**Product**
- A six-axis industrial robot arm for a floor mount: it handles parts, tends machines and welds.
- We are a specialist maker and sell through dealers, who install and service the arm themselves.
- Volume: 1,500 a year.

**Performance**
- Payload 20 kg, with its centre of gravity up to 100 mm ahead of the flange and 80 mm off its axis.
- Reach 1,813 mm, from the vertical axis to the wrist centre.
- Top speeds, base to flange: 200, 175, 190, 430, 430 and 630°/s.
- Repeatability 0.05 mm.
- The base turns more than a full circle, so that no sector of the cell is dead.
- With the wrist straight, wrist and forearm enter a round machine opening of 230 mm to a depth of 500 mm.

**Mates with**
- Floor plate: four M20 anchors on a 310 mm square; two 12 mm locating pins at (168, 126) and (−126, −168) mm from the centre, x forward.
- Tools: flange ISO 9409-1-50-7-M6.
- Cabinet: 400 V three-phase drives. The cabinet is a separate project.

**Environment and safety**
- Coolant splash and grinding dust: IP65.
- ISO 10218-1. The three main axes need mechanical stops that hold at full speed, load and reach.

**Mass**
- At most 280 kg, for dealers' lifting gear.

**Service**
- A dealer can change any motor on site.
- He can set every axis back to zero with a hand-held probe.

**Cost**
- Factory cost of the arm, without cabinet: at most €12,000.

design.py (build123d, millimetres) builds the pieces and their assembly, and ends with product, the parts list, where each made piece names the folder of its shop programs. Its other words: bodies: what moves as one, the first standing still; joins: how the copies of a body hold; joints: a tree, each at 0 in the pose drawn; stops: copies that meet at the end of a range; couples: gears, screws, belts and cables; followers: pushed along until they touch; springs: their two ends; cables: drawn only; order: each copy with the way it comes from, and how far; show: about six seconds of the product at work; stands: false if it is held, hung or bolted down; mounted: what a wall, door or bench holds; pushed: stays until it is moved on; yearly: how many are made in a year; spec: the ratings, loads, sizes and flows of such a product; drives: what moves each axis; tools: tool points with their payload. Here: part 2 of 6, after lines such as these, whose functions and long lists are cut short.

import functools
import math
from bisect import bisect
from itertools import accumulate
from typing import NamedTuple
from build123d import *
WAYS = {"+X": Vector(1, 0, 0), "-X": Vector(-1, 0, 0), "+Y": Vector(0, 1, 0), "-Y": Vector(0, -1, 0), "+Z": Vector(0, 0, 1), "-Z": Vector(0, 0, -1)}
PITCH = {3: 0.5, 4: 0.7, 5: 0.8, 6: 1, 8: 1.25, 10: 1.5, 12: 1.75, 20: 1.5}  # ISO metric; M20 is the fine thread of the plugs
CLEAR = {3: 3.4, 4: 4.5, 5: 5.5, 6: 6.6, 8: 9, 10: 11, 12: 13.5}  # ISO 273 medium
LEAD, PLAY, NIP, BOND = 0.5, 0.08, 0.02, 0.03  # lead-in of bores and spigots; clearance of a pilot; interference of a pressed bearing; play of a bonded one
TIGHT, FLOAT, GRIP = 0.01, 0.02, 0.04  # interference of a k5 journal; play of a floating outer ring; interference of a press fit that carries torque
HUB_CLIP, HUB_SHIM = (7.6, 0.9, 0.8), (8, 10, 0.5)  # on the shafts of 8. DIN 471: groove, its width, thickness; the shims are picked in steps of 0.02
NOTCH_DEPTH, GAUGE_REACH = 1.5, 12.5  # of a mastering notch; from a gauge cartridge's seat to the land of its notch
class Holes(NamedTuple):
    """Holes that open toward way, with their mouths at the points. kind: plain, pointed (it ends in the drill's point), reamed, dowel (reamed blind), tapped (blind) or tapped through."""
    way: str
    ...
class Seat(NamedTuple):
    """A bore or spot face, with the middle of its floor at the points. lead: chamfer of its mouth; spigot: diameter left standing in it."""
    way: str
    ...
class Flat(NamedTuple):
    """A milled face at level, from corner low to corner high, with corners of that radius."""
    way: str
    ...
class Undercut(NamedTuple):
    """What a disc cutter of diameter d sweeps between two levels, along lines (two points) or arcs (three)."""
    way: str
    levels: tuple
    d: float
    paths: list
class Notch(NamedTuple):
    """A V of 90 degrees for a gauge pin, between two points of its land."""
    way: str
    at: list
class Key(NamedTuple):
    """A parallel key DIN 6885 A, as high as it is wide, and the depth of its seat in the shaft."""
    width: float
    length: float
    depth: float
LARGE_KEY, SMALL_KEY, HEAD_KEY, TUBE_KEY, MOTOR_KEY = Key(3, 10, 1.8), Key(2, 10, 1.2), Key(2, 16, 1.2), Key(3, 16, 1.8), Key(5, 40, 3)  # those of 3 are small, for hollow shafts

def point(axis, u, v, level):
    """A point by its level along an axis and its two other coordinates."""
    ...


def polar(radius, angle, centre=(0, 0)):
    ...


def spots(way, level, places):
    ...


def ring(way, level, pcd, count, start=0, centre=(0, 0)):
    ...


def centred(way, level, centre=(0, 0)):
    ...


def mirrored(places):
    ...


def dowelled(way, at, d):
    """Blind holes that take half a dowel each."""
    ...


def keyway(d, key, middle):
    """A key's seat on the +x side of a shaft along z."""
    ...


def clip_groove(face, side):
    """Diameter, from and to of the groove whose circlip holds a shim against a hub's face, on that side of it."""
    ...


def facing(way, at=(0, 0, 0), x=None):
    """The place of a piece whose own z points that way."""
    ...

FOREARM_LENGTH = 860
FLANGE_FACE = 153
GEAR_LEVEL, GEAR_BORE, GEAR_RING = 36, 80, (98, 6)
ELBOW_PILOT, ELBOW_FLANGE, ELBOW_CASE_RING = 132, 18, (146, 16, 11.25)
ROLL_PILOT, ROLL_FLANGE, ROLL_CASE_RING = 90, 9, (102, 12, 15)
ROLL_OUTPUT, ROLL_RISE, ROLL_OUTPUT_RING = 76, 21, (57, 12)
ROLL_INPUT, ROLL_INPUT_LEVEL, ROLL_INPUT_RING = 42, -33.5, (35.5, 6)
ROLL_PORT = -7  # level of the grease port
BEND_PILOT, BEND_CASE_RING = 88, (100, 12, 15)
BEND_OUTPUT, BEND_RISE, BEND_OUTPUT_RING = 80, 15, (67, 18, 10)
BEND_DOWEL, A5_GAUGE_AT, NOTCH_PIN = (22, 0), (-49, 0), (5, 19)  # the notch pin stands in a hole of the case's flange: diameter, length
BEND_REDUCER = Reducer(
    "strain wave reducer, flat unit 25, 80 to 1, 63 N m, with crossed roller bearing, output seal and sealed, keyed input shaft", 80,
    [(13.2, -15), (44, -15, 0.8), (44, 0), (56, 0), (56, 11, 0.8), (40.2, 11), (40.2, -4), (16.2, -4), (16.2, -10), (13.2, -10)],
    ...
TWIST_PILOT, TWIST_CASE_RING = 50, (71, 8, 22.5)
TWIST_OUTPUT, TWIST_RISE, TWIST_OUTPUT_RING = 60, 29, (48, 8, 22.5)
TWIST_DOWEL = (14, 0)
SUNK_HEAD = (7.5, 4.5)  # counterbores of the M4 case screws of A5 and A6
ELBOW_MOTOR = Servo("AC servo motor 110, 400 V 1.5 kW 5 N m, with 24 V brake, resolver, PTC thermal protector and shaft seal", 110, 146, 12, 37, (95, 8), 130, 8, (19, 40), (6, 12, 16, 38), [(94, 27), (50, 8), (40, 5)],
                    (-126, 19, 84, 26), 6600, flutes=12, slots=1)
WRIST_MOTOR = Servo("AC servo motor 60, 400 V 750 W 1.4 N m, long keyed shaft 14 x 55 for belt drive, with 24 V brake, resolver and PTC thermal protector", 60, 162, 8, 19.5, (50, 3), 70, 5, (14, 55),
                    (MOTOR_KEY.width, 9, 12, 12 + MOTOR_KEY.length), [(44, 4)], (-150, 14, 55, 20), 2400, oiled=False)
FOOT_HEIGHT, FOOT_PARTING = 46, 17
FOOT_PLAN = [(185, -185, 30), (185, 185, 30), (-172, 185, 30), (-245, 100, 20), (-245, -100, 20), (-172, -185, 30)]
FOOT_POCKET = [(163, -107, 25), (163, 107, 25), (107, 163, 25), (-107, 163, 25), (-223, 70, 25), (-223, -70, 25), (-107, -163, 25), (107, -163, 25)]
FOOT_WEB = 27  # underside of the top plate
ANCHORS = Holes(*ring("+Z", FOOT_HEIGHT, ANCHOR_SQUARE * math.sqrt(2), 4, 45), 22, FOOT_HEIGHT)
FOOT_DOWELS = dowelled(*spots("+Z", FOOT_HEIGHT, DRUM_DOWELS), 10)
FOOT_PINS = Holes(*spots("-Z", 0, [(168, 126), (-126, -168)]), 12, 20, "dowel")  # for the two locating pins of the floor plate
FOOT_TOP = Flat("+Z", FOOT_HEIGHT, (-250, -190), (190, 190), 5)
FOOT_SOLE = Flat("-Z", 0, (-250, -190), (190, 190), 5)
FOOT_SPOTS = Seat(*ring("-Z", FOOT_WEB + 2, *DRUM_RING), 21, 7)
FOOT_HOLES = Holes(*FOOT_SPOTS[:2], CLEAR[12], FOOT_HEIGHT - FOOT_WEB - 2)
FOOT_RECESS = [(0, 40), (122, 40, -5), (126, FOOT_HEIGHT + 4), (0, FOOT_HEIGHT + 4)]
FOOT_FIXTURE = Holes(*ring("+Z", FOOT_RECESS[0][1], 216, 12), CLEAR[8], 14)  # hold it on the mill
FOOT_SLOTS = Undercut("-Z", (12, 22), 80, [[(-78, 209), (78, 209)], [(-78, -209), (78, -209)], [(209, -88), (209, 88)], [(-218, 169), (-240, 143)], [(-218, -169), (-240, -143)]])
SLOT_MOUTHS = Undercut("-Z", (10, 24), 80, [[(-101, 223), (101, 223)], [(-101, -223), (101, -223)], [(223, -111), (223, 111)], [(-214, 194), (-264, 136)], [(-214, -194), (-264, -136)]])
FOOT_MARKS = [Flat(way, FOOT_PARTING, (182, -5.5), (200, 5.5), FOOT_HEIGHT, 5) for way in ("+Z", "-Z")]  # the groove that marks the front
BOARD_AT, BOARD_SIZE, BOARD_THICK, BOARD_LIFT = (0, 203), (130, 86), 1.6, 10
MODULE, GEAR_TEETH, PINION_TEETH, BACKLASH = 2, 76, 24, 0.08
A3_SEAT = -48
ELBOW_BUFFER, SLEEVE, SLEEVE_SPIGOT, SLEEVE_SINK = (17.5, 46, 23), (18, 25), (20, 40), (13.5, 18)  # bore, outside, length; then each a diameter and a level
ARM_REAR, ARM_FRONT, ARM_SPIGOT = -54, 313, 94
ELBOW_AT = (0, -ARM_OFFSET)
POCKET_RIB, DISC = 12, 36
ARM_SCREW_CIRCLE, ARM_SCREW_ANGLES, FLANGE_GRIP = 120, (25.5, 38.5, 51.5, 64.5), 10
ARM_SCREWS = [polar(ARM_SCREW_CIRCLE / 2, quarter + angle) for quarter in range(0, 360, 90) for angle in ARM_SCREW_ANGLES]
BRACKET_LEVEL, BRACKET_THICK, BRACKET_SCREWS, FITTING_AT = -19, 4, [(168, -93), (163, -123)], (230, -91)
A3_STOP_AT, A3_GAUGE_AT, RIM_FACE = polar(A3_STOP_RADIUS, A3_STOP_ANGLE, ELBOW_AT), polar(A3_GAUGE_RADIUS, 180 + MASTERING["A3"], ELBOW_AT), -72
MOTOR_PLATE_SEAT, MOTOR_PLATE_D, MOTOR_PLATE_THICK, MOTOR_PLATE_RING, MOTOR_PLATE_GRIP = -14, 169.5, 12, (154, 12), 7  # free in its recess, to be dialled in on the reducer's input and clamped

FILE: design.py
A3_THREADS = Holes(*ring("-Y", A3_SEAT, *ELBOW_CASE_RING, ELBOW_AT), 6, 14, "tapped")
A3_STOP_BORE = Seat(*centred("-Y", RIM_FACE + SLEEVE_SPIGOT[1], A3_STOP_AT), *SLEEVE_SPIGOT, LEAD)
A3_STOP_THREAD = Holes(*A3_STOP_BORE[:2], 8, 14, "tapped")
BRACKET_SPOT = Seat(*centred("-Y", BRACKET_LEVEL, (166, -108)), 70, 3)
BRACKET_THREADS = Holes(*spots("-Y", BRACKET_LEVEL, BRACKET_SCREWS), 6, 12, "tapped")

MOTOR_PLATE_BORE = ELBOW_MOTOR.pilot[0] + 0.02  # a close fit, since the motor's shaft sits rigidly in the reducer's input
MOTOR_PLATE = [(MOTOR_PLATE_BORE / 2, 0, LEAD), (MOTOR_PLATE_D / 2, 0, LEAD), (MOTOR_PLATE_D / 2, MOTOR_PLATE_THICK, 1), (MOTOR_PLATE_BORE / 2, MOTOR_PLATE_THICK, 1)]
MOTOR_PLATE_GROOVE = Seat(*centred("-Z", 2.3), 115, 2.3, 0, 107)  # for the O-ring, inside the circle of the motor's threads
MOTOR_PLATE_SINKS = Seat(*ring("+Z", MOTOR_PLATE_GRIP, *MOTOR_PLATE_RING), 10, MOTOR_PLATE_THICK - MOTOR_PLATE_GRIP)
MOTOR_PLATE_HOLES = Holes(*MOTOR_PLATE_SINKS[:2], CLEAR[5], MOTOR_PLATE_GRIP)
A3_MOTOR_THREADS = Holes(*ring("+Z", MOTOR_PLATE_THICK, ELBOW_MOTOR.pcd, 4, 45), 8, MOTOR_PLATE_THICK, "tapped through")

# ---------------------------------------------------------------- wrist drive: three shafts, one inside the other

BELT_PITCH, BELT_WIDTH, TOOTH_TIP, PULLEY_FACE = 5, 10, 1.7, 15  # T5; the tips of its teeth lie so far inside the pitch line
ARM_PULLEY_TEETH, HEAD_PULLEY_TEETH, HEAD_BELT_SPAN = 28, 24, 79.5  # at the peak of A6 the head belt pulls 84 N, and its twelve teeth in mesh bear 127
BELT_LEVELS = {"A5": -29.5, "A4": -6.5}  # the middle of each belt, along the arm
SPACER_LENGTH, SPACER_SPIGOT = 34, 12
SPACER_FACE = Seat(*centred("+Z", SPACER_LENGTH), 90, SPACER_SPIGOT, LEAD, WRIST_MOTOR.pilot[0])
SPACER_BEARING = Seat(*centred("+Z", SPACER_LENGTH + 1), 24 + FLOAT, SPACER_SPIGOT - 1, LEAD)
SPACER_PILOT = Seat(*centred("-Z", 4), WRIST_MOTOR.pilot[0] + PLAY, 4, LEAD)
SPACER_ROOM = Seat(*centred("-Z", SPACER_LENGTH + 2), 30, SPACER_LENGTH - 2)
SPACER_HOLES = Holes(*ring("+Z", SPACER_LENGTH, WRIST_MOTOR.pcd, 4, 45), CLEAR[5], SPACER_LENGTH)
SQUARE, SQUARE_SOCKET, SQUARE_LENGTH, COUPLING_LENGTH = 6, 6.03, 12, 30
COUPLING = [(7.01, 0, LEAD), (12, 0, LEAD), (12, COUPLING_LENGTH, LEAD), (3, COUPLING_LENGTH, 2), (3, 21), (7.01, 21)]
COUPLING_THREAD = Holes(*centred("+X", 12, (0, 10)), 5, 6, "tapped through")
A4_TUBE = (28, 4, -14, 317)  # diameter, wall, from, to along the arm
A5_TUBE = (16, 2.5, -51, 360)
FRONT_TUBE = (20, 3, 336, 710)  # carries the A5 tube on to the wrist
A6_ROD = (8, -62, 854)
SLIDE, TAPER = 0.02, (0.4, 2)  # a seat that a bearing slides over is ground so much under size; the lead-in at the end of a tube or the rod
# The belts' pull stands while the tubes turn: the inner rings are pressed on round journals, up to a shoulder, and the outer rings float in their bores.
A4_JOURNAL, A5_JOURNAL = (25, 12, 19), (15, -49, -44)  # diameter, from, to along the arm
A4_SOCKET = Holes(*centred("+Z", A4_TUBE[3] - A4_TUBE[2]), 20.5, 20, "reamed")
TUBE_JOINT = (15, A5_TUBE[3] - FRONT_TUBE[2])  # diameter and length of the press fits at both ends of the front tube; each holds 25 N m against a peak of 2.5
SOCKET_TAPER = (0.2, 1.5)
FRONT_SOCKETS = [Holes(*centred(way, level), TUBE_JOINT[0], TUBE_JOINT[1] + 2) for way, level in (("-Z", 0), ("+Z", FRONT_TUBE[3] - FRONT_TUBE[2]))]
# The hard, ground rod runs in two sealed needle bearings, in the A5 tube and the A5 shaft; they lift its first whirl to 7500 rpm, against a top speed of 5250.
NEEDLE, NEEDLE_WAY, NEEDLE_DEPTH = (8, 12, 12), 12.2, 60  # bore, outside, width; the wider hole that leads to a seat; the depth of the seat's floor in the tube
NEEDLE_SEAT = NEEDLE[1] - 0.03  # a drawn cup is held by its interference alone
TUBE_NEEDLE_SEAT = Holes(*centred("+Z", A5_TUBE[3] - A5_TUBE[2]), NEEDLE_SEAT, NEEDLE_DEPTH)
TUBE_NEEDLE_WAY = TUBE_NEEDLE_SEAT._replace(d=NEEDLE_WAY, depth=NEEDLE_DEPTH - NEEDLE[2] - 1, kind="pointed")
COLLAR_BORE, COLLAR_D, COLLAR_LENGTH = A6_ROD[0] + BOND, 10.5, 12
ROD_COLLAR = [(COLLAR_BORE / 2, 0), (COLLAR_D / 2, 0, 0.3), (COLLAR_D / 2, COLLAR_LENGTH, 0.3), (COLLAR_BORE / 2, COLLAR_LENGTH)]

# A4: the reducer lies in the A4 housing. The forearm hangs on a spindle, in a crossed roller bearing of its own in the band, which bears 1170 N m against a peak of 530. The band, the clamp ring and the spindle are measured from the reducer's seat.
A4_SEAT, A4_JOINT, BAND_END, A4_GAUGE_AT = 364, 405, 447, 393
A4_HOUSING_LENGTH, A4_SEAT_LEVEL, A4_CASE_GRIP, BAND_SPIGOT = A4_JOINT - ARM_FRONT, A4_SEAT - ARM_FRONT, 20, 115
A4_HOUSING = [(42, -5), (ARM_SPIGOT / 2, -5, LEAD), (ARM_SPIGOT / 2, 0), (68.5, 0, LEAD), (68.5, 15), (67.5, 15.5), (62, A4_HOUSING_LENGTH, LEAD), ((BAND_SPIGOT + PLAY) / 2, A4_HOUSING_LENGTH, LEAD),
              ((BAND_SPIGOT + PLAY) / 2, A4_SEAT_LEVEL), ((ROLL_PILOT + PLAY) / 2, A4_SEAT_LEVEL, LEAD), ((ROLL_PILOT + PLAY) / 2, 22), (42, 22)]
A4_HOUSING_THREADS = Holes(*spots("-Z", 0, ARM_SCREWS), 5, 12, "tapped")
A4_HOUSING_DOWEL = dowelled(*centred("-Z", 0, (ARM_SCREW_CIRCLE / 2, 0)), 5)
A4_CASE_SINKS = Seat(*ring("-Z", A4_SEAT_LEVEL - A4_CASE_GRIP, *ROLL_CASE_RING), SUNK_HEAD[0], A4_SEAT_LEVEL - A4_CASE_GRIP)
A4_CASE_HOLES = Holes(*A4_CASE_SINKS[:2], CLEAR[4], A4_CASE_GRIP)
A4_PLUG_SPOT = Seat(*centred("-Y", -61, (0, A4_SEAT_LEVEL + ROLL_PORT)), 14, 8)
A4_PLUG = Holes(*A4_PLUG_SPOT[:2], 8, 17, "tapped through")
A4_GAUGE_WINDOW = Seat(*centred("-Y", -56, (0, A4_GAUGE_AT - ARM_FRONT)), 14, 9)
MAIN_BEARING, MAIN_BEARING_LEVEL = (70, 84, 100, 13), 49  # bore, inner ring, outside, width
RETAINER_LEVEL, RETAINER_GRIP, RETAINER_RING, RETAINER_D, SEAL_BORE = MAIN_BEARING_LEVEL + MAIN_BEARING[3], 7, (110, 12), 119, (95, 12, 20)  # the seal's bore: diameter, from, to
RETAINER_GAP = 0.3  # under the retainer, so that it clamps the narrowest outer ring too
BAND_FLOOR = RETAINER_LEVEL - RETAINER_GAP
BAND = [((ROLL_PILOT + PLAY) / 2, ROLL_FLANGE, LEAD), (BAND_SPIGOT / 2, ROLL_FLANGE, LEAD), (BAND_SPIGOT / 2, A4_JOINT - A4_SEAT + 0.3), (61.5, A4_JOINT - A4_SEAT + 0.3, LEAD), (61.5, BAND_END - A4_SEAT, LEAD),
        (RETAINER_D / 2, BAND_END - A4_SEAT, LEAD), (RETAINER_D / 2, BAND_FLOOR), (MAIN_BEARING[2] / 2 + 0.01, BAND_FLOOR, LEAD), (MAIN_BEARING[2] / 2 + 0.01, MAIN_BEARING_LEVEL), ((ROLL_PILOT + PLAY) / 2, MAIN_BEARING_LEVEL)]
A4_THREADS = Holes(*ring("-Z", ROLL_FLANGE, *ROLL_CASE_RING), 4, 12.5, "tapped")
RETAINER_THREADS = Holes(*ring("+Z", BAND_FLOOR, *RETAINER_RING), 4, 10, "tapped")
CLAMP_RADIUS, CLAMP_FLOOR = 44.5, 44.5
A4_GAUGE_SPOT = Seat(*centred("-Y", -CLAMP_RADIUS - GAUGE_REACH, (0, A4_GAUGE_AT - A4_SEAT)), 14, 2)
A4_GAUGE = Holes(*A4_GAUGE_SPOT[:2], 8, 12.5, "tapped through")
RETAINER = [(45, 0, LEAD), ((RETAINER_D - PLAY) / 2, 0, LEAD), ((RETAINER_D - PLAY) / 2, RETAINER_GRIP, LEAD), (51, RETAINER_GRIP), (51, SEAL_BORE[2], LEAD), (SEAL_BORE[0] / 2, SEAL_BORE[2], LEAD),
            (SEAL_BORE[0] / 2, SEAL_BORE[1]), (45, SEAL_BORE[1])]
RETAINER_HOLES = Holes(*ring("+Z", RETAINER_GRIP, *RETAINER_RING), CLEAR[4], RETAINER_GRIP)
CLAMP_RING = [(22, ROLL_RISE), ((ROLL_OUTPUT + PLAY) / 2, ROLL_RISE), ((ROLL_OUTPUT + PLAY) / 2, ROLL_RISE - 2.5, LEAD), (CLAMP_RADIUS, ROLL_RISE - 2.5, LEAD), (CLAMP_RADIUS, 38), (39.5, 43), (39.5, MAIN_BEARING_LEVEL),
              ((MAIN_BEARING[0] + PLAY / 2) / 2, MAIN_BEARING_LEVEL, LEAD), ((MAIN_BEARING[0] + PLAY / 2) / 2, CLAMP_FLOOR), (22, CLAMP_FLOOR)]
CLAMP_HOLES = Holes(*ring("+Z", CLAMP_FLOOR, *ROLL_OUTPUT_RING), CLEAR[4], CLAMP_FLOOR - ROLL_RISE)
CLAMP_DOWEL_AT = polar(ROLL_OUTPUT_RING[0] / 2, 15)
CLAMP_DOWEL = dowelled(*centred("+Z", CLAMP_FLOOR, CLAMP_DOWEL_AT), 4)
A4_NOTCH = Notch(*spots("-Y", -CLAMP_RADIUS, [(0, A4_GAUGE_AT - A4_SEAT + side * 3) for side in (1, -1)]))
SPINDLE_D, SPINDLE_START, SPINDLE_END, SPINDLE_GRIP, TUBE_BEARING_LEVEL = 80, CLAMP_FLOOR + 0.5, 86.5, 19, 70
SPINDLE_SEAT = 42.03  # the outer ring of the A5 front tube's bearing floats in it
SPINDLE = [(17, SPINDLE_START), (MAIN_BEARING[0] / 2, SPINDLE_START, LEAD), (MAIN_BEARING[0] / 2, RETAINER_LEVEL), (SPINDLE_D / 2, RETAINER_LEVEL, 1), (SPINDLE_D / 2, SPINDLE_END, LEAD), (SPINDLE_SEAT / 2, SPINDLE_END, 2),
           (SPINDLE_SEAT / 2, TUBE_BEARING_LEVEL - 2), (17, TUBE_BEARING_LEVEL - 2)]
SPINDLE_SINKS = Seat(*ring("+Z", SPINDLE_START + SPINDLE_GRIP, *ROLL_OUTPUT_RING), SUNK_HEAD[0], SPINDLE_END - SPINDLE_START - SPINDLE_GRIP)
SPINDLE_HOLES = Holes(*SPINDLE_SINKS[:2], CLEAR[4], SPINDLE_GRIP)
SPINDLE_PLACES = [polar(34, 15 + 30 * k) for k in range(12)]  # a dowel and eleven screws
SPINDLE_THREADS = Holes(*spots("+Z", SPINDLE_END, SPINDLE_PLACES[1:]), 6, 13, "tapped")
SPINDLE_DOWELS = [dowelled(*centred("-Z", SPINDLE_START, CLAMP_DOWEL_AT), 4), dowelled(*centred("+Z", SPINDLE_END, SPINDLE_PLACES[0]), 6)]
A4_FLANGE_GRIP, A4_FLANGE_NECK = 4, A4_SEAT + ROLL_INPUT_LEVEL - A4_TUBE[3]
A4_FLANGE = [(8.75, -18), ((A4_SOCKET.d + GRIP) / 2, -18, LEAD), ((A4_SOCKET.d + GRIP) / 2, 0), (12.5, 0), (12.5, A4_FLANGE_NECK - A4_FLANGE_GRIP), (23.5, A4_FLANGE_NECK - A4_FLANGE_GRIP, LEAD), (23.5, A4_FLANGE_NECK + 2, LEAD),
             (ROLL_INPUT / 2 + PLAY / 2, A4_FLANGE_NECK + 2, 0.3), (ROLL_INPUT / 2 + PLAY / 2, A4_FLANGE_NECK), (8.75, A4_FLANGE_NECK)]
A4_FLANGE_HOLES = Holes(*ring("+Z", A4_FLANGE_NECK, *ROLL_INPUT_RING), CLEAR[3], A4_FLANGE_GRIP)

# ---------------------------------------------------------------- forearm, in the frame of the arm housing

FOREARM_FACE, FOREARM_GRIP, FOREARM_END, FOREARM_SPIGOT = A4_SEAT + SPINDLE_END, 14, 707, 84
FOREARM_SKIN = [(0, 440), (61.6, 440), (47, 632, -120), (61.5, 696, -10), (61.5, 712), (0, 712)]
FOREARM_ROOM = [(0, 430), (25, 430), (25, 466.5), (42, 467.5), (42, 473, -4), (51, 484, -12), (40, 625, -60), (39.5, 720), (0, 720)]
FOREARM_POCKET = [(66, 648), (47.5, 648), (47.5, 694), (66, 696)]
FOREARM_SCREW_CIRCLE, FOREARM_SCREW_ANGLES = 106, (27, 45, 63)
FOREARM_SCREWS = [polar(FOREARM_SCREW_CIRCLE / 2, quarter + angle) for quarter in range(0, 360, 90) for angle in FOREARM_SCREW_ANGLES]
FOREARM_TAIL = Seat(*centred("-X", FOREARM_FACE - 2.5), 130, 6)
FOREARM_RECESS = Seat(*centred("-X", FOREARM_FACE), SPINDLE_D + PLAY, 2.5, LEAD)
FOREARM_BACKFACE = Undercut("-X", (FOREARM_FACE + FOREARM_GRIP, FOREARM_FACE + FOREARM_GRIP + 5), 44, [[(18, 0)]])
FOREARM_REAR_HOLES = Holes(*spots("-X", FOREARM_FACE, SPINDLE_PLACES[1:]), CLEAR[6], FOREARM_GRIP)
FOREARM_DOWELS = [dowelled(*centred("-X", FOREARM_FACE, SPINDLE_PLACES[0]), 6), dowelled(*centred("+X", FOREARM_END, (FOREARM_SCREW_CIRCLE / 2, 0)), 5)]
FOREARM_FRONT = Seat(*centred("+X", FOREARM_END), 130, 6)
FOREARM_PILOT = Seat(*centred("+X", FOREARM_END - 5), FOREARM_SPIGOT + PLAY, 5, LEAD)
FOREARM_HOLES = Holes(*spots("+X", FOREARM_END, FOREARM_SCREWS), CLEAR[5], FLANGE_GRIP)
FOREARM_BACKFACES = Undercut("+X", (FOREARM_END - FLANGE_GRIP - 6, FOREARM_END - FLANGE_GRIP), DISC, [[polar(66.2, quarter + angle) for angle in FOREARM_SCREW_ANGLES] for quarter in range(0, 360, 90)])

# ---------------------------------------------------------------- wrist body: the origin is the wrist centre

WRIST_REAR, A5_SEAT, CHEEK_FACE, NECK_SEAT = FOREARM_END - FOREARM_LENGTH, 50, -39, -122
WRIST_NECK = [(0, -162), (44.5, -162), (44.5, -159), (61.5, -155), (61.5, -139, -12), (39, -98, -50), (34, -56, -60), (33.5, 0), (0, 0)]
WRIST_DRUM = [(0, -44), (35.5, -44), (43, -8, -30), (57, 17, -8), (57, 55), (0, 55)]
WRIST_NECK_ROOM = [(0, -170), (33.5, -170), (33.5, -125), (22.5, -124), (22.5, -88), (26.5, -82), (26.5, -8), (0, -8)]
WRIST_DRUM_ROOM = [(0, -50), (11.5, -50), (11.5, -28), (27, -27), (30, -4), (41, 22), (41.5, 62), (0, 62)]
WRIST_SCOOP = [(-136, 42, 4), (-114, 42, 4), (-112, 66, 4), (-137, 66, 4)]
CARTRIDGE_D, CARTRIDGE_RING, CARTRIDGE_GRIP = 28, (36, 4, 45), 3
NECK_D, NECK_RING, NECK_GRIP = 50, (60, 4, 45), 6
WRIST_TAIL = Seat(*centred("-X", WRIST_REAR - 4), 120, 6)
WRIST_SPIGOT = Seat(*centred("-X", WRIST_REAR), 130, 4, LEAD, FOREARM_SPIGOT)
NECK_RECESS = Seat(*centred("-X", NECK_SEAT), 72, NECK_SEAT - WRIST_REAR + 4)
NECK_BORE = Seat(*centred("-X", -83), NECK_D + PLAY / 2, -83 - NECK_SEAT, LEAD)
NECK_THREADS = Holes(*ring("-X", NECK_SEAT, *NECK_RING), 4, 8, "tapped")
WRIST_THREADS = Holes(*spots("-X", WRIST_REAR, FOREARM_SCREWS), 5, 11.5, "tapped")
WRIST_DOWEL = dowelled(*centred("-X", WRIST_REAR, (FOREARM_SCREW_CIRCLE / 2, 0)), 5)
WRIST_PLUG_SPOTS = [Seat(*centred("+X", level, (y, 0)), 14, 9) for y, level in ((20, 52), (-14, 37))]  # drain and fill the oil bath of the mitre gears
WRIST_PLUGS = [Holes(*spot[:2], 8, depth, "tapped through") for spot, depth in zip(WRIST_PLUG_SPOTS, (13, 10))]
A5_FACE = Seat(*centred("+Y", A5_SEAT), 120, 6)
A5_PILOT = Seat(*centred("+Y", A5_SEAT - 16), BEND_PILOT + PLAY, 16, LEAD)
A5_THREADS = Holes(*ring("+Y", A5_SEAT, *BEND_CASE_RING), 4, 11, "tapped")
NOTCH_PIN_HOLE = Holes(*centred("+Y", A5_SEAT, A5_GAUGE_AT), NOTCH_PIN[0], NOTCH_PIN[1] - BEND_REDUCER.case_holes.depth, "dowel")
NOTCH_PIN_PROFILE = [(0, 0), ((NOTCH_PIN[0] + NIP) / 2, 0, LEAD), ((NOTCH_PIN[0] + NIP) / 2, NOTCH_PIN[1], 0.3), (0, NOTCH_PIN[1])]
A5_NOTCH = Notch(*spots("+Z", NOTCH_PIN[1], [(side * NOTCH_PIN[0], 0) for side in (1, -1)]))
CROSS_FACE = Seat(*centred("-Y", CHEEK_FACE), 80, 6)
CROSS_BORE = Seat(*centred("-Y", -25), CARTRIDGE_D + PLAY / 2, 14, LEAD)
CROSS_THREADS = Holes(*ring("-Y", CHEEK_FACE, *CARTRIDGE_RING), 3, 6, "tapped")

# The neck cartridge and the A5 shaft are measured from the cartridge's seat, the bevel cartridge from its own
NECK_BEARINGS, NOSE_BEARING, BEVEL_BEARINGS = (3, 75), 94, (-16, 9)
NECK_SEATS, NOSE_SEAT, BEVEL_SEATS = (37 - NIP) / 2, (16 + BOND) / 2, (19 - NIP / 2) / 2  # radii
NECK_CARTRIDGE = [(20, -9, LEAD), (25, -9, LEAD), (25, -NECK_GRIP), (35, -NECK_GRIP, LEAD), (35, 0), (NECK_D / 2, 0), (NECK_D / 2, 82, 1), (NECK_SEATS, 82, 0.3), (NECK_SEATS, 75), (17, 75), (17, 10),
                  (NECK_SEATS, 10), (NECK_SEATS, 0), (20, 0)]
NECK_HOLES = Holes(*ring("-Z", -NECK_GRIP, *NECK_RING), CLEAR[4], NECK_GRIP)
CIRCLIP_GROOVE = (23.9, 1.3, 2.6)  # DIN 471 25 x 1.2: diameter, from, to
NECK_SHIM = (25, 28, 0.5)  # under that circlip; picked in steps of 0.02 to take up the shaft's end play, since the mitres' thrust reverses
A5_SHOULDER = FRONT_TUBE[3] - FOREARM_LENGTH - NECK_SEAT
A5_TAIL, A5_SHAFT_BORE, SHAFT_NEEDLE_LEVEL = A5_SHOULDER - TUBE_JOINT[1], 10.5, A5_SHOULDER + 2
ROD_SEAL_LEVEL, BEVEL_SEAL_LEVEL = 77, 8  # of their air sides
A5_SHAFT = [(NEEDLE_WAY / 2, A5_TAIL), ((TUBE_JOINT[0] + GRIP) / 2, A5_TAIL, LEAD), ((TUBE_JOINT[0] + GRIP) / 2, A5_SHOULDER), (12.5, A5_SHOULDER, 1), (12.5, 82), (14.3, 82), (14.3, 87.5), (11, 87.5), (11, 99, 0.3),
            (NOSE_SEAT, 99, 0.3), (NOSE_SEAT, NOSE_BEARING), (6, NOSE_BEARING), (6, ROD_SEAL_LEVEL), (A5_SHAFT_BORE / 2, ROD_SEAL_LEVEL), (A5_SHAFT_BORE / 2, SHAFT_NEEDLE_LEVEL + NEEDLE[2]),
            (NEEDLE_SEAT / 2, SHAFT_NEEDLE_LEVEL + NEEDLE[2]), (NEEDLE_SEAT / 2, SHAFT_NEEDLE_LEVEL), (NEEDLE_WAY / 2, SHAFT_NEEDLE_LEVEL - 1)]
A5_SHAFT_TRACK = (-9, 0)  # hardened for the seal
MITRE_SHIM = (22, 30, 0.5)  # DIN 988, picked to set the mesh
BEVEL_CARTRIDGE = [(BEVEL_SEATS, -16, 0.3), (CARTRIDGE_D / 2, -16, LEAD), (CARTRIDGE_D / 2, 0), (22, 0), (22, 6, 0.3), (14, 6), (14, 7), (12.5, 7), (12.5, 15, LEAD),
                   (BEVEL_SEATS, 15, 0.3), (BEVEL_SEATS, 9), (8, 9, 0.3), (8, -10), (BEVEL_SEATS, -10)]
BEVEL_SINKS = Seat(*ring("+Z", CARTRIDGE_GRIP, *CARTRIDGE_RING), 6, 3)
BEVEL_HOLES = Holes(*BEVEL_SINKS[:2], CLEAR[3], CARTRIDGE_GRIP)
BEVEL_SHAFT = [(0, -31.5), (4, -31.5, 0.3), (4, 38.5, 0.3), (0, 38.5)]


class Mitre(NamedTuple):
    """A ground spiral mitre gear; a pair is one of each hand. Its levels are measured from the apex."""
    module: float
    teeth: int
    width: float
    bore: float
    hub: float
    front: float
    back: float
    screw: tuple  # thread, level
    key: Key
    key_level: float


# They run in oil, at 13.5 and 6.9 m/s. A small one lies between two shims, which set its mesh, and behind a circlip; at the peak of 1.6 N m its key bears 55 MPa.
SPIRAL, MITRE_BACKLASH = 35, 0.05
LARGE_MITRE, SMALL_MITRE = Mitre(1.5, 30, 8, 22, 32, 18, 34, (4, 29.5), LARGE_KEY, 28.5), Mitre(1.25, 20, 5, 8, 18, 10, 22.5, (3, 18), SMALL_KEY, 16.5)

A5_SHAFT_KEYWAY, A5_INPUT_KEYWAY = (keyway(LARGE_MITRE.bore, LARGE_KEY, middle) for middle in (-LARGE_MITRE.key_level - NECK_SEAT, LARGE_MITRE.key_level - A5_SEAT))


def mitre_seat(apex, side):
    """The keyway and the circlip groove of a shaft whose small mitre gear lies on that side of the apex."""
    return keyway(SMALL_MITRE.bore, SMALL_KEY, apex + side * SMALL_MITRE.key_level), clip_groove(apex + side * SMALL_MITRE.front, -side)


ROD_KEYWAY, ROD_GROOVE = mitre_seat(FOREARM_LENGTH - A6_ROD[1], -1)

# ---------------------------------------------------------------- wrist head: the origin is the wrist centre

NOSE_FACE, CHEEK_INSIDE, CHEEK_OUTSIDE, SWING = 110, 63, 82, 59  # the nose is the stop of A5: it meets the wrist's neck 2 degrees past the range
BELT_SHAFT_AT = (HEAD_BELT_SPAN, 0)
TWIST_KEYWAY, TWIST_GROOVE = mitre_seat(HEAD_BELT_SPAN - NOSE_FACE, 1)
CHEEK_ROWS = [(-57, 59, 82, -57, 57, 6, 0), (4, 59, 82, -57, 57, 6, 0), (32, 58, 82, -51, 51, 6, 0), (56, 48, 80, -44, 44, 5.5, 0), (80, 26, 70, -40, 40, 5, 0), (98, 8, 56, -36, 36, 4, 0), (108, 0, 44, -30, 30, 3.5, 0)]
NOSE_ROWS = [(50, -36, 62, -10, 10, 4, 0), (68, -40, 60, -23, 23, 3.5, 0), (80, -41, 54, -32.5, 32.5, 3, 0), (96, -41, 46, -39.5, 39.5, 2.4, 0), (112, -41, 41, -41, 41, 2.05, 0)]
PLATE_SCREWS = mirrored([(76, 26), (101, 23)])
FRAME_INSIDE = Seat(*centred("-Y", CHEEK_INSIDE), 2 * SWING, 110)
FRAME_PILOT = Seat(*centred("-Y", A5_SEAT + BEND_RISE), BEND_OUTPUT + PLAY, 2, LEAD)
FRAME_FOOT = Flat("-Y", CHEEK_FACE, (50, -44), (118, 44), 6)
BELT_SHAFT_BORE = Seat(*centred("-Y", 14, BELT_SHAFT_AT), CARTRIDGE_D + PLAY / 2, 14 - CHEEK_FACE, LEAD)
BELT_SHAFT_THREADS = Holes(*ring("-Y", CHEEK_FACE, *CARTRIDGE_RING, BELT_SHAFT_AT), 3, 6, "tapped")
PLATE_THREADS = Holes(*spots("-Y", CHEEK_FACE, PLATE_SCREWS), 5, 10.5, "tapped")
CHEEK_GROOVE = Seat(*centred("+Y", 76), 81, 8, 0, 55)
CHEEK_HOLES = Holes(*ring("+Y", 76, *BEND_OUTPUT_RING), CLEAR[5], 11)
CHEEK_DOWEL = dowelled(*centred("-Y", A5_SEAT + BEND_RISE, BEND_DOWEL), 5)
A5_GAUGE_SPOT = Seat(*centred("+Y", A5_SEAT + BEND_REDUCER.case_holes.depth + GAUGE_REACH, A5_GAUGE_AT), 13, 10)
A5_GAUGE = Holes(*A5_GAUGE_SPOT[:2], 8, 10.5, "tapped through")
GAUGE_PLATE, GAUGE_PLATE_AT, GAUGE_PLATE_LEVEL, GAUGE_PLATE_SCREW = (12, 42, 1.5), 99, 46, 14  # the steel seat of the plug by which the head's oil is filled and gauged
GAUGE_POCKET = Flat("+Y", GAUGE_PLATE_LEVEL, (GAUGE_PLATE_AT - 6.5, -22), (GAUGE_PLATE_AT + 6.5, 22), 20, 5)
GAUGE_PLATE_THREADS = Holes(*spots("+Y", GAUGE_PLATE_LEVEL, mirrored([(GAUGE_PLATE_AT, GAUGE_PLATE_SCREW)])), 3, 5.5, "tapped")
HEAD_FILL = Holes(*centred("+Y", GAUGE_PLATE_LEVEL, (GAUGE_PLATE_AT, 0)), 8, 10, "tapped")
HEAD_OIL_WAY = Holes(*HEAD_FILL[:2], 5, 33)
HEAD_SCOOP = Flat("-Z", -29, (50, 1), (95, 56), 18, 10)
HEAD_DRAIN = Holes(*centred("-Z", HEAD_SCOOP.level, (84, 9)), 8, 17, "tapped through")
FRAME_FRONT = Seat(*centred("+X", NOSE_FACE), 100, 6)
A6_PILOT = Seat(*centred("+X", NOSE_FACE - 4.5), TWIST_PILOT + PLAY, 4.5, LEAD)
A6_BORE = Seat(*centred("+X", 83), 29, 23)
A6_THREADS = Holes(*ring("+X", NOSE_FACE, *TWIST_CASE_RING), 4, 10, "tapped")

# The support plate and the belt cover lie with their z away from the wrist and their y up.
SUPPORT_THICK, SUPPORT_GRIP, COVER_HEIGHT, COVER_WALL, COVER_GRIP = 16, 7, 29, 4, 9
SUPPORT_PLAN = [(-50, -54, 34), (109, -42, 20), (109, 42, 20), (-50, 54, 34)]
SUPPORT_SCREWS = mirrored([(-33, 40), (37, 42), (93, 36)])
SUPPORT_FIELD, FIELD_DEPTH = [(-47, -50.7, 31), (58, -42.8, 8), (58, 42.8, 8), (-47, 50.7, 31)], 1  # inside the rim, clear of the wrist body
TONGUE, A6_GAUGE_AT, FLANGE_RIM = (148, 9), 140, 42.5  # the tongue carries the A6 gauge forward to the flange's rim: its end, half its width
SUPPORT_OUTLINE = [*SUPPORT_PLAN[:2], (109, -TONGUE[1], 10), (TONGUE[0], -TONGUE[1], 8), (*TONGUE, 8), (109, TONGUE[1], 10), *SUPPORT_PLAN[2:]]
TONGUE_RELIEF = Flat("-Z", 5, (109, -32), (160, 32), 5)
A6_GAUGE = Holes(*centred("+Z", FLANGE_RIM + GAUGE_REACH + CHEEK_FACE, (A6_GAUGE_AT, 0)), 8, 11, "tapped through")
# The head belt's idler runs inside it, on an eccentric that takes up 1.2 mm of belt
IDLER_AT, IDLER_THROW, IDLER_LEVEL, IDLER_GRIP = (HEAD_BELT_SPAN / 2, -7.7), 2, 7.5, 18
IDLER_THREAD = Holes(*centred("+Z", SUPPORT_THICK, (IDLER_AT[0] + IDLER_THROW, IDLER_AT[1])), 5, SUPPORT_THICK - FIELD_DEPTH, "tapped through")
ECCENTRIC = [(0, 0), (10, 0, 0.3), (10, IDLER_LEVEL - 1, 0.3), (8, IDLER_LEVEL - 1), (8, IDLER_LEVEL), (6.005, IDLER_LEVEL), (6.005, IDLER_GRIP, 0.3), (0, IDLER_GRIP)]
ECCENTRIC_FLATS = [Flat("-Z", IDLER_LEVEL - 0.5, (-14, low), (14, high), IDLER_LEVEL) for low, high in ((8.5, 16), (-16, -8.5))]  # for a spanner of 17
ECCENTRIC_HOLE = Holes(*centred("+Z", IDLER_GRIP, (IDLER_THROW, 0)), CLEAR[5], IDLER_GRIP)
SUPPORT_POCKETS = Seat(*spots("-Z", 6.5, [(0, 0), BELT_SHAFT_AT]), 45, 6.5)
SUPPORT_BEARING = Seat(*centred("-Z", 14), 37 - NIP, 7.5, 0.3)
SUPPORT_THROAT = Seat(*centred("-Z", SUPPORT_THICK + 1), 33, 3)
SUPPORT_PILOT = Seat(*centred("-Z", SUPPORT_THICK + 1, BELT_SHAFT_AT), 25 + PLAY / 2, 9.5)
SUPPORT_STEP = Seat(*centred("-Z", 7.5, BELT_SHAFT_AT), 29, 1)
SUPPORT_SINKS = Seat(*spots("+Z", SUPPORT_GRIP, PLATE_SCREWS), 10, SUPPORT_THICK - SUPPORT_GRIP)
SUPPORT_HOLES = Holes(*SUPPORT_SINKS[:2], CLEAR[5], SUPPORT_GRIP)
SUPPORT_THREADS = Holes(*spots("+Z", SUPPORT_THICK, SUPPORT_SCREWS), 4, SUPPORT_THICK, "tapped through")
COVER_DOME = [(-32, -36, 30), (107, -31, 28), (107, 31, 28), (-32, 36, 30)]
COVER_RIM = Flat("-Z", 0, (-54, -58), (113, 58), 4)
COVER_SINKS = Seat(*spots("+Z", COVER_GRIP - 4, SUPPORT_SCREWS), 9, 12)
COVER_HOLES = Holes(*COVER_SINKS[:2], CLEAR[4], COVER_GRIP - 4)

# Tool flange ISO 9409-1-50-7-M6, measured from the reducer's output.
TOOL_FACE, TOOL_GRIP = FLANGE_FACE - NOSE_FACE - TWIST_RISE, 9
TOOL_FLANGE = [(0, 0), (TWIST_OUTPUT / 2 + PLAY / 2, 0), (TWIST_OUTPUT / 2 + PLAY / 2, -2.5, LEAD), (FLANGE_RIM, -2.5, LEAD), (FLANGE_RIM, 4, LEAD), (40, 4), (40, 10, 1), (31.5, 10), (31.5, TOOL_FACE, LEAD), (15.76, TOOL_FACE, LEAD),
               (15.76, TOOL_FACE - 6), (0, TOOL_FACE - 6)]
TOOL_RING = ring("+Z", TOOL_FACE, 50, 8, 90)[1]
TOOL_DOWEL, TOOL_THREADS = Holes("+Z", TOOL_RING[:1], 6, TOOL_FACE, "reamed"), Holes("+Z", TOOL_RING[1:], 6, TOOL_FACE, "tapped through")
TOOL_SINKS = Seat(*ring("+Z", TOOL_GRIP, *TWIST_OUTPUT_RING), 8, TOOL_FACE - TOOL_GRIP)
TOOL_HOLES = Holes(*TOOL_SINKS[:2], CLEAR[4], TOOL_GRIP)
FLANGE_DOWEL = dowelled(*centred("-Z", 0, TWIST_DOWEL), 4)
A6_NOTCH = Notch(*spots("-X", -FLANGE_RIM, [(0, A6_GAUGE_AT - NOSE_FACE - TWIST_RISE + side * 4) for side in (1, -1)]))

# A gauge cartridge, from its seat. A spring keeps its greased pin 1 mm off the other link. The mastering probe screws on the stub, M8 x 1, in place of the cap, and pushes the pin down into the notch.
# The ground pin runs in two reamed bores, which hold its tip within 0.01
GAUGE_THREAD, GAUGE_RELIEF, GAUGE_NOSE, GAUGE_FLOOR, GAUGE_COLLAR, GAUGE_TOP, GAUGE_BORE, PIN_D, PIN_PLAY = 8, (6.2, -2, 0), -8, -3, 2, 8, 4, 2.5, 0.01  # relief: diameter, from, to
PROBE_PITCH, PROBE_RELIEF = 1, (6.5, GAUGE_COLLAR, GAUGE_COLLAR + 1.6)
GAUGE = [(PIN_D / 2, GAUGE_NOSE), (GAUGE_THREAD / 2, GAUGE_NOSE, 0.8), (GAUGE_THREAD / 2, 0), (5.5, 0), (5.5, GAUGE_COLLAR, 0.3), (GAUGE_THREAD / 2, GAUGE_COLLAR), (GAUGE_THREAD / 2, GAUGE_TOP, 0.6),
         (GAUGE_BORE / 2, GAUGE_TOP), (GAUGE_BORE / 2, GAUGE_FLOOR), (PIN_D / 2, GAUGE_FLOOR)]
GAUGE_FLATS = [Flat("+Z", -0.5, (-8, low), (8, high), GAUGE_COLLAR + 1) for low, high in ((4.5, 10), (-10, -4.5))]  # for a tubular key of 9
PIN_TIP, PIN_HEAD, PIN_GROOVE, PIN_STROKE = 1 - GAUGE_REACH, 4, (1.9, GAUGE_NOSE - 0.55, GAUGE_NOSE), 2.2  # groove DIN 6799: diameter, from, to
PIN_SHANK, PIN_LAND = (PIN_D - PIN_PLAY) / 2, (GAUGE_BORE - PIN_PLAY) / 2  # radii
GAUGE_PIN = [(0, PIN_TIP), (0.3, PIN_TIP), (PIN_SHANK, PIN_TIP + 1.7), (PIN_SHANK, PIN_HEAD), (PIN_LAND, PIN_HEAD), (PIN_LAND, GAUGE_TOP, 0.2), (0, GAUGE_TOP)]
GAUGE_SPRING, SPRING_FREE, SPRING_COILS = (3.6, 0.35, PIN_HEAD - GAUGE_FLOOR), 9.5, 6  # outside, wire, fitted length
GAUGE_CAP = (10.5, 8, 6.3)  # diameter, height, depth


# ---------------------------------------------------------------- other bought parts


class Pulley(NamedTuple):
    teeth: int
    bore: float
    hub: float
    hub_length: float
    grams: float
    key: Key
    screw: tuple = (3, 3.3)  # thread, level
    flanged: bool = True


# Each pulley is driven by its key, which bears 32 MPa at most; the set screw takes up the play. A hub's lip bears on the inner ring of a bearing only
MOTOR_PULLEY_AT, HUB_LIP = ARM_REAR + WRIST_MOTOR.shoulder, 1.2
MOTOR_PULLEYS = {axis: Pulley(ARM_PULLEY_TEETH, WRIST_MOTOR.shaft[0], 26, BELT_LEVELS[axis] - PULLEY_FACE / 2 - MOTOR_PULLEY_AT, grams, MOTOR_KEY, (4, level), False) for axis, grams, level in (("A4", 82, 24), ("A5", 58, 4.5))}
TUBE_PULLEYS = {"A4": Pulley(ARM_PULLEY_TEETH, A4_JOURNAL[0], 36, A4_JOURNAL[1] - BELT_LEVELS["A4"] - PULLEY_FACE / 2, 58, TUBE_KEY, (4, 7)), "A5": Pulley(ARM_PULLEY_TEETH, A5_TUBE[0], 28, 6, 57, TUBE_KEY)}
HEAD_PULLEY, HEAD_PULLEY_LEVEL = Pulley(HEAD_PULLEY_TEETH, A6_ROD[0], 18, 6, 45, HEAD_KEY), 15
PULLEY_KEY_AT = 3.5  # the middle of a key, from that of the belt toward the hub
A4_KEYWAY, A5_KEYWAY = (keyway(TUBE_PULLEYS[axis].bore, TUBE_KEY, BELT_LEVELS[axis] + PULLEY_KEY_AT - tube[2]) for axis, tube in (("A4", A4_TUBE), ("A5", A5_TUBE)))
BEVEL_KEYWAYS, BEVEL_GROOVES = zip(mitre_seat(CHEEK_FACE, 1), (keyway(HEAD_PULLEY.bore, HEAD_KEY, HEAD_PULLEY_LEVEL + HEAD_PULLEY.hub_length + PULLEY_FACE / 2 - PULLEY_KEY_AT),
                                                               clip_groove(HEAD_PULLEY_LEVEL + HEAD_PULLEY.hub_length + PULLEY_FACE, 1)))
BEARINGS = {"6805": (25, 28.8, 37, 7), "6802": (15, 17.9, 24, 5), "6004": (20, 27, 42, 12), "698": (8, 11.5, 19, 6), "688": (8, 10.6, 16, 5), "6201": (12, 18.3, 32, 10),
            "7013": MAIN_BEARING}  # bore, inner ring, outside, width
CIRCLIPS = {25: (CIRCLIP_GROOVE[0], 1.2, 3, 4.4, 2), 8: (HUB_CLIP[0], HUB_CLIP[2], 1.5, 3.2, 1.2)}  # DIN 471: groove, thickness, width, lugs, their holes
HEADS = {"ISO4762": {3: (5.5, 3, 2.5), 4: (7, 4, 3), 5: (8.5, 5, 4), 6: (10, 6, 5), 8: (13, 8, 6), 10: (16, 10, 8), 12: (18, 12, 10)},  # diameter, height, key
         "ISO7380": {3: (5.7, 1.65, 2), 4: (7.6, 2.2, 2.5), 5: (9.5, 2.75, 3)}, "ISO4026": {5: (0, 0, 2.5), 6: (0, 0, 3)}}
SCREW_PLUGS = {20: (25, 4, 14, 10), 10: (14, 3, 8, 5), 8: (12, 3, 8, 4)}  # collar, its height, thread length, key
ANCHOR, ANCHOR_WASHER = (20, 30, 12.5), (21, 37, 3)  # thread, across flats, head; ISO 7089
ANCHOR_REACH = FOOT_HEIGHT + ANCHOR_WASHER[2]  # the bolts are drawn down to the floor, without what lies in it
EARTH_LUG, EARTH_WASHER, EARTH_NUT = 1, (6.4, 11, 0.7), (10, 5.2)  # DIN 6798 A; ISO 4032
MOTOR_WASHER, SHOULDER_WASHER, ELBOW_WASHER = (4.3, 9, 0.8), (13, 24, 2.5), (10.5, 20, 2)  # ISO 7089; the large ones, of 300 HV, spread the preload over the aluminium
E_CLIP = (4.5, 0.5)  # DIN 6799: outside, thickness
PLUG_THREAD, PLUG_LENGTH = 8, 2  # a motor plug's thread, and its length in socket sizes
JUNCTION_BOX, JUNCTION_GRIP = (36, 48, 38), 32
CONDUIT_D, LEAD_BUNDLE = 30, 20
CLIP_LINER, CLIP_BAND, CLIP_REACH = 1.8, 1, 8  # the screw stands that far beside the bundle
FITTING_THREAD, FITTING_STUB, FITTING_LENGTH, FITTING_SOCKET, FITTING_TURN, LOCK_NUT = 32, 19, 34, 16, 203, 7
BREAKOUT, CAP_THREAD = (37, 34), 10  # the potted cap in which the trunks fan out: diameter, length
END_FITTING, END_NECK, END_SEAL = 37, 15.6, 24  # at the column the conduit locks in a fitting, whose neck lies in the clip between two collars: diameter; lengths of the neck and of its seal
TRUNKS = {"power": (-5, 4), "resolver": (7, -4)}  # their places in that seal
INLET_FLANGE, INLET_INSIDE, DATA_FLANGE, DATA_INSIDE = 5, 20, 3, 14
STANDOFF_THREAD = Holes(*centred("+Z", BOARD_LIFT), 3, 6, "tapped through")
BOARD_SOCKETS, SOCKET_HEIGHT = {"J1": (42, -30), "J2": (14, -30), "J3": (-10, -30), "J4": (-42, -30)}, 7
GLAND_CABLES = {"power": {"A1": (26, 10), "arm": (0, 14), "A2": (-26, 10)},  # y in the base, diameter
                "resolver": {name: (BOARD_SOCKETS[socket][0], d) for name, socket, d in (("A1", "J2", 7), ("A2", "J3", 7), ("arm", "J4", 10))}}
LANES = {"A1 power": (-14, 13), "A1 resolver": (-20, 0), "A2 power": (-1, 18), "A2 resolver": (12, 12), "arm power": (-5, -5), "arm resolver": (11, -8)}  # in the guide tube
GROMMET_D, GROMMET_HEIGHT, GROMMET_LEVEL = 52.4, 20, 350  # it grips the cables in the guide tube, so that A1 twists their loops and not their plugs
O_RINGS = {"Main reducer O-ring": (179, 3), "A3 reducer O-ring": (127, 3), "Main motor O-ring": (106, 2), "A3 motor O-ring": (91, 2), "Motor plate O-ring": (108, 3), "Oil way O-ring": (8, 2)}  # bore, cord
REDUCER_GROOVE, MOTOR_GROOVE = 5, 4
SEALS = {"Guide tube seal": (60, GEAR_BORE, 8), "Forearm seal": (SPINDLE_D, SEAL_BORE[0], 8), "Neck seal": (25, 40, 7), "Rod seal": (8, 12, 3), "Bevel shaft seal": (8, 16, 5)}  # shaft, bore, width
GEAR_SEAL_LEVEL = GEAR_LEVEL + 12

# ---------------------------------------------------------------- sketches and features


def corners(points, inset=0.0):
    """A closed outline as runs of one point, or three for an arc. A third number rounds that corner; inset moves an anticlockwise outline inward."""
    runs = []
    for before, here, after in zip(points[-1:] + points[:-1], points, points[1:] + points[:1]):
        at = complex(*here[:2])
        into, out = (way / abs(way) for way in (at - complex(*before[:2]), complex(*after[:2]) - at))
        turn = math.atan2((out / into).imag, (out / into).real)
        at += 1j * (into + out) * inset / (1 + math.cos(turn))
        if len(here) == 2:
            runs.append([at])
            continue
        radius = max(abs(here[2]) - math.copysign(1, turn) * inset, 0.5)
        back = radius * math.tan(abs(turn) / 2)
        runs.append([at - into * back, at + (out - into) / abs(out - into) * (math.hypot(radius, back) - radius), at + out * back])
    return [[(p.real, p.imag) for p in run] for run in runs]


def chamfered(profile):
    """A turned profile of (radius, level), in which a positive third number chamfers the corner and a negative one rounds it."""
    points = []
    for before, here, after in zip(profile[-1:] + profile[:-1], profile, profile[1:] + profile[:1]):
        if len(here) == 2 or here[2] < 0:
            points.append(here)
        else:
            points += [tuple(a + (b - a) * here[2] / math.dist(here[:2], other[:2]) for a, b in zip(here[:2], other)) for other in (before, after)]
    return points


def sketch(runs, place):
    edges = []
    for run, following in zip(runs, runs[1:] + runs[:1]):
        if len(run) == 3:
            edges.append(Edge.make_three_point_arc(*(place(*p) for p in run)))
        edges.append(Edge.make_line(place(*run[-1]), place(*following[0])))
    return Face(Wire(edges))


def outline(axis, level, points, inset=0.0):
    """A sketch across an axis."""
    return sketch(corners(points, inset), lambda u, v: point(axis, u, v, level))


def oblong(low, high, radius=0):
    return [(u, v, radius) if radius else (u, v) for u, v in (low, (high[0], low[1]), high, (low[0], high[1]))]


def slot(length, radius, place):
    """A sketch with round ends, from the origin along the first coordinate."""
    return sketch([[(length, -radius), (length + radius, 0), (length, radius)], [(0, radius), (-radius, 0), (0, -radius)]], place)


def drafted(axis, points, *steps):
    """The sketches of a drafted wall: the outline at each (level, inset)."""
    return [outline(axis, level, points, inset) for level, inset in steps]


def half(profile, axis="Z", centre=(0, 0)):
    """Half a section and its axis, for revolve."""
    return sketch(corners(chamfered(profile)), lambda r, level: point(axis, centre[0] + r, centre[1], level)), Axis(point(axis, *centre, 0), WAYS["+" + axis])


def boss(axis, centre, radius, root, top, draft=3):
    """Half the section of a cast boss and its axis, for revolve."""
    return half([(0, root), (radius + abs(top - root) * math.tan(math.radians(draft)), root), (radius, top), (0, top + math.copysign(0.03 * radius, top - root))], axis, centre)


def end_draft(low, high, reach=70):
    """The sketches of a block whose sides lean 2 degrees both ways from z = 0: it gives a round casting's end faces their draft."""
    return drafted("Z", oblong(low, high), (-reach, 0.034 * reach), (0, 0), (reach, 0.034 * reach))


def spun(profile):
    face, axis = half(profile)
    return Solid.revolve(face, 360, axis)


def swept(cut):
    """The solids that a feature's cutter takes away."""
    if isinstance(cut, Flat):
        return [Solid.extrude(outline(cut.way, cut.level, oblong(cut.low, cut.high, cut.radius)), WAYS[cut.way] * cut.height)]
    if isinstance(cut, Notch):
        land, length = Plane(cut.at[0], cut.at[1] - cut.at[0], WAYS[cut.way]), (cut.at[1] - cut.at[0]).length
        rims = [slot(length, NOTCH_DEPTH - depth, lambda u, v: land.from_local_coords((u, v, -depth))).outer_wire() for depth in (-0.2, NOTCH_DEPTH - 0.1)]
        return [Solid.make_loft(rims, True)]
    if isinstance(cut, Undercut):
        faces = []
        for path in cut.paths:
            if len(path) == 1:  # once round the axis
                rim = Edge.make_circle(path[0][0] + cut.d / 2, Plane(point(cut.way, 0, 0, cut.levels[0]), z_dir=WAYS[cut.way]))
                faces.append(Face(Wire([rim])))
                continue
            stations = [complex(*p) for p in path]
            sides = [(p / abs(p) if len(path) == 3 else -1j * (stations[1] - stations[0]) / abs(stations[1] - stations[0])) * cut.d / 2 for p in stations]
            outer, inner = ([point(cut.way, (p + way * s).real, (p + way * s).imag, cut.levels[0]) for p, s in zip(stations, sides)] for way in (1, -1))
            tips = [point(cut.way, p.real, p.imag, cut.levels[0]) for p in (stations[0] - 1j * sides[0], stations[-1] + 1j * sides[-1])]
            flanks = [Edge.make_three_point_arc(*side) if len(path) == 3 else Edge.make_line(*side) for side in (outer, inner)]
            faces.append(Face(Wire([flanks[0], Edge.make_three_point_arc(outer[-1], tips[1], inner[-1]), flanks[1], Edge.make_three_point_arc(inner[0], tips[0], outer[0])])))
        return [Solid.extrude(face, WAYS["+" + cut.way[1]] * (cut.levels[1] - cut.levels[0])) for face in faces]
    r = cut.d / 2
    if isinstance(cut, Seat) and cut.spigot:
        s = cut.spigot / 2
        profile = [(s, 0), (r, 0), (r, cut.height), *([(s - cut.lead, cut.height), (s, cut.height - cut.lead)] if cut.lead else [(s, cut.height)])]
    elif isinstance(cut, Seat):
        profile = [(0, 0), (r, 0), *([(r, cut.height - cut.lead), (r + cut.lead, cut.height)] if cut.lead else [(r, cut.height)]), (0, cut.height)]
    elif cut.kind == "tapped":
        core = r - PITCH[cut.d] / 2
        profile = [(0, -cut.drilled), (core, -cut.drilled), (core, -cut.depth), (r, -cut.depth), (r, 0), (0, 0)]
    elif cut.kind == "dowel":
        profile = [(0, -cut.drilled - 0.36 * r), (r - 0.1, -cut.drilled), (r - 0.1, -cut.depth), (r, -cut.depth), (r, 0), (0, 0)]
    else:
        profile = [(0, -cut.depth - r / math.tan(math.radians(59)) * (cut.kind == "pointed")), (r, -cut.depth), (r, 0), (0, 0)]
    return [facing(cut.way, at) * spun(profile) for at in cut.at]


def machine(*cuts, at=Location()):
    """Cuts the features from the piece that is being built."""
    if cuts:
        add([at * solid for cut in cuts for solid in swept(cut)], mode=Mode.SUBTRACT)


def section(x, y0, y1, z0, z1, n, mid, slope):
    """The outline across X at x: y0 to y1 wide at height mid, z0 to z1 high. n: 2 an ellipse, 6 nearly square. Both halves lean in from mid by slope, the draft."""
    y, wide, edges = (y0 + y1) / 2, (y1 - y0) / 2, []
    for high in (z1 - mid, z0 - mid):
        lean = min(slope * abs(high), 0.6 * wide)
        turns = [k * math.pi / 400 for k in range(401)]
        rise = [abs(math.sin(t)) ** (2 / n) if 0 < k < 400 else 0 for k, t in enumerate(turns)]
        fine = [Vector(x, y + (wide - lean * r) * math.copysign(abs(math.cos(t)) ** (2 / n), math.cos(t)), mid + high * r) for t, r in zip(turns, rise)]
        run = [0, *accumulate((b - a).length for a, b in zip(fine, fine[1:]))]
        marks = [(bisect(run, s := run[-1] * k / 12) - 1, s) for k in range(1, 12)]
        points = [fine[0], *(fine[i] + (fine[i + 1] - fine[i]) * ((s - run[i]) / (run[i + 1] - run[i])) for i, s in marks), fine[-1]]
        ways = [Vector(0, -lean, way * high).normalized() * (run[-1] / 12) for way in (1, -1)]
        edges.append(Edge.make_spline(points, ways, parameters=list(range(13)), scale=False))
    return Wire(edges)


def barrel(row, depth):
    """Rows that close an end as a barrel about y."""
    x, y0, y1, z0, z1, n, mid = row
    return [(x + depth * (1 - math.sqrt(1 - f * f)), y0, y1, mid + (z0 - mid) * f, mid + (z1 - mid) * f, n, mid) for f in (0.12, 0.2, 0.3, 0.4, 0.5, 0.6, 0.7, 0.8, 0.87, 0.93, 0.97, 0.99, 1)]


def even(rows):
    """Rows at even steps, on curves that pass through the given ones and never overshoot them."""
    steps = [math.hypot(b[0] - a[0], max(abs(v - u) for u, v in zip(a[1:5], b[1:5]))) for a, b in zip(rows, rows[1:])]
    rates = [[(v - u) / h for u, v in zip(a, b)] for a, b, h in zip(rows, rows[1:], steps)]
    slopes = [rates[0], *([2 * p * q / (p + q) if p * q > 0 else 0 for p, q in zip(a, b)] for a, b in zip(rates, rates[1:])), rates[-1]]
    out, count = [], min(max(round(sum(steps) / 15), 16), 50)
    for i in range(count):
        s, k = i * sum(steps) / (count - 1), 0
        while k < len(steps) - 1 and s > steps[k]:
            s, k = s - steps[k], k + 1
        t, h = s / steps[k], steps[k]
        out.append([(1 + 2 * t) * (1 - t) ** 2 * a + t * (1 - t) ** 2 * h * p + t * t * (3 - 2 * t) * b + t * t * (t - 1) * h * q for a, b, p, q in zip(rows[k], rows[k + 1], slopes[k], slopes[k + 1])])
    return out


def body(rows, wall=0.0, start=None, end=None, draft=1.5, at=Plane.XY):
    """A smooth solid along X through rows (x, y0, y1, z0, z1, n, mid), parted at mid. start, end: the radius of a barrel that closes it. With wall: the room inside."""
    rows = [(r[0], r[1] + wall, r[2] - wall, r[3] + wall, r[4] - wall, *r[5:]) for r in rows]
    if start:
        rows = barrel((rows[0][0] + wall, *rows[0][1:]), start - wall) + rows[1:]
    if end:
        rows = rows[:-1] + barrel((rows[-1][0] - wall, *rows[-1][1:]), wall - end)[::-1]
    return Solid.make_loft([at * section(*r, math.tan(math.radians(draft))) for r in even(rows)])


def spur(teeth):
    """The outline of an involute spur gear, with a tooth on +x."""
    pitch = MODULE * teeth / 2
    base, tip, root = pitch * math.cos(math.radians(20)), pitch + MODULE, pitch - 1.25 * MODULE
    involute = lambda r: math.degrees(math.tan(a := math.acos(min(base / r, 1))) - a)
    width = lambda r: 90 / teeth - math.degrees(BACKLASH / 2 / pitch) + involute(pitch) - involute(r)
    foot = max(base, root + 0.3 * MODULE)
    flank = [(r, width(r)) for r in (foot, (foot + tip) / 2 - 0.3, tip)]
    edges = []
    for turn in (360 * k / teeth for k in range(teeth)):
        at = lambda r, angle: polar(r, turn + angle)
        gap, toe = 360 / teeth, width(foot) + math.degrees(0.2 * MODULE / root)
        edges += [Edge.make_line(at(root, -toe), at(foot, -width(foot))), Edge.make_three_point_arc(*(at(r, -w) for r, w in flank)),
                  Edge.make_three_point_arc(at(tip, -width(tip)), at(tip, 0), at(tip, width(tip))), Edge.make_three_point_arc(*(at(r, w) for r, w in flank[::-1])),
                  Edge.make_line(at(foot, width(foot)), at(root, toe)), Edge.make_line(at(root, toe), at(root, gap - toe))]
    return Face(Wire(edges))


def quarter_pockets(profile):
    """Four screw pockets round the x axis, between a cross of drafted ribs."""
    with BuildPart() as pockets:
        revolve(*half(profile, "X"))
        rib = [(POCKET_RIB + 2.5, POCKET_RIB + 2.5), (90, POCKET_RIB - 1), (90, 90), (POCKET_RIB - 1, 90)]
        quarters = [outline("X", 0, [(su * u, sv * v) for u, v in rib]) for su in (1, -1) for sv in (1, -1)]
        extrude(quarters, FOREARM_END, (1, 0, 0), mode=Mode.INTERSECT)
    return pockets.part


# ---------------------------------------------------------------- base
# Each casting has a blank (its outside, with the machining stock) and a room (what its cores form).


@functools.cache
def foot_blank():
    with BuildPart() as blank:
        loft(drafted("Z", FOOT_PLAN, (-3, 1.2), (FOOT_PARTING, 0), (FOOT_HEIGHT - 5, 1.2), (FOOT_HEIGHT + 3, 7)), ruled=True)
        revolve(*half(FOOT_RECESS), mode=Mode.SUBTRACT)
    return blank.part


def foot_room():
    with BuildPart() as room:
        loft(drafted("Z", FOOT_POCKET, (-20, -0.8), (FOOT_WEB - 4, 0.8), (FOOT_WEB, 4)), ruled=True)
    return room.part


def make_base_foot():
    with BuildPart() as foot:
        add(foot_blank())
        add(foot_room(), mode=Mode.SUBTRACT)
        machine(FOOT_FIXTURE, FOOT_SOLE, FOOT_TOP, FOOT_SPOTS, FOOT_HOLES, FOOT_SLOTS, ANCHORS, FOOT_DOWELS, FOOT_PINS)
        machine(SLOT_MOUTHS, *FOOT_MARKS)
    return foot.part
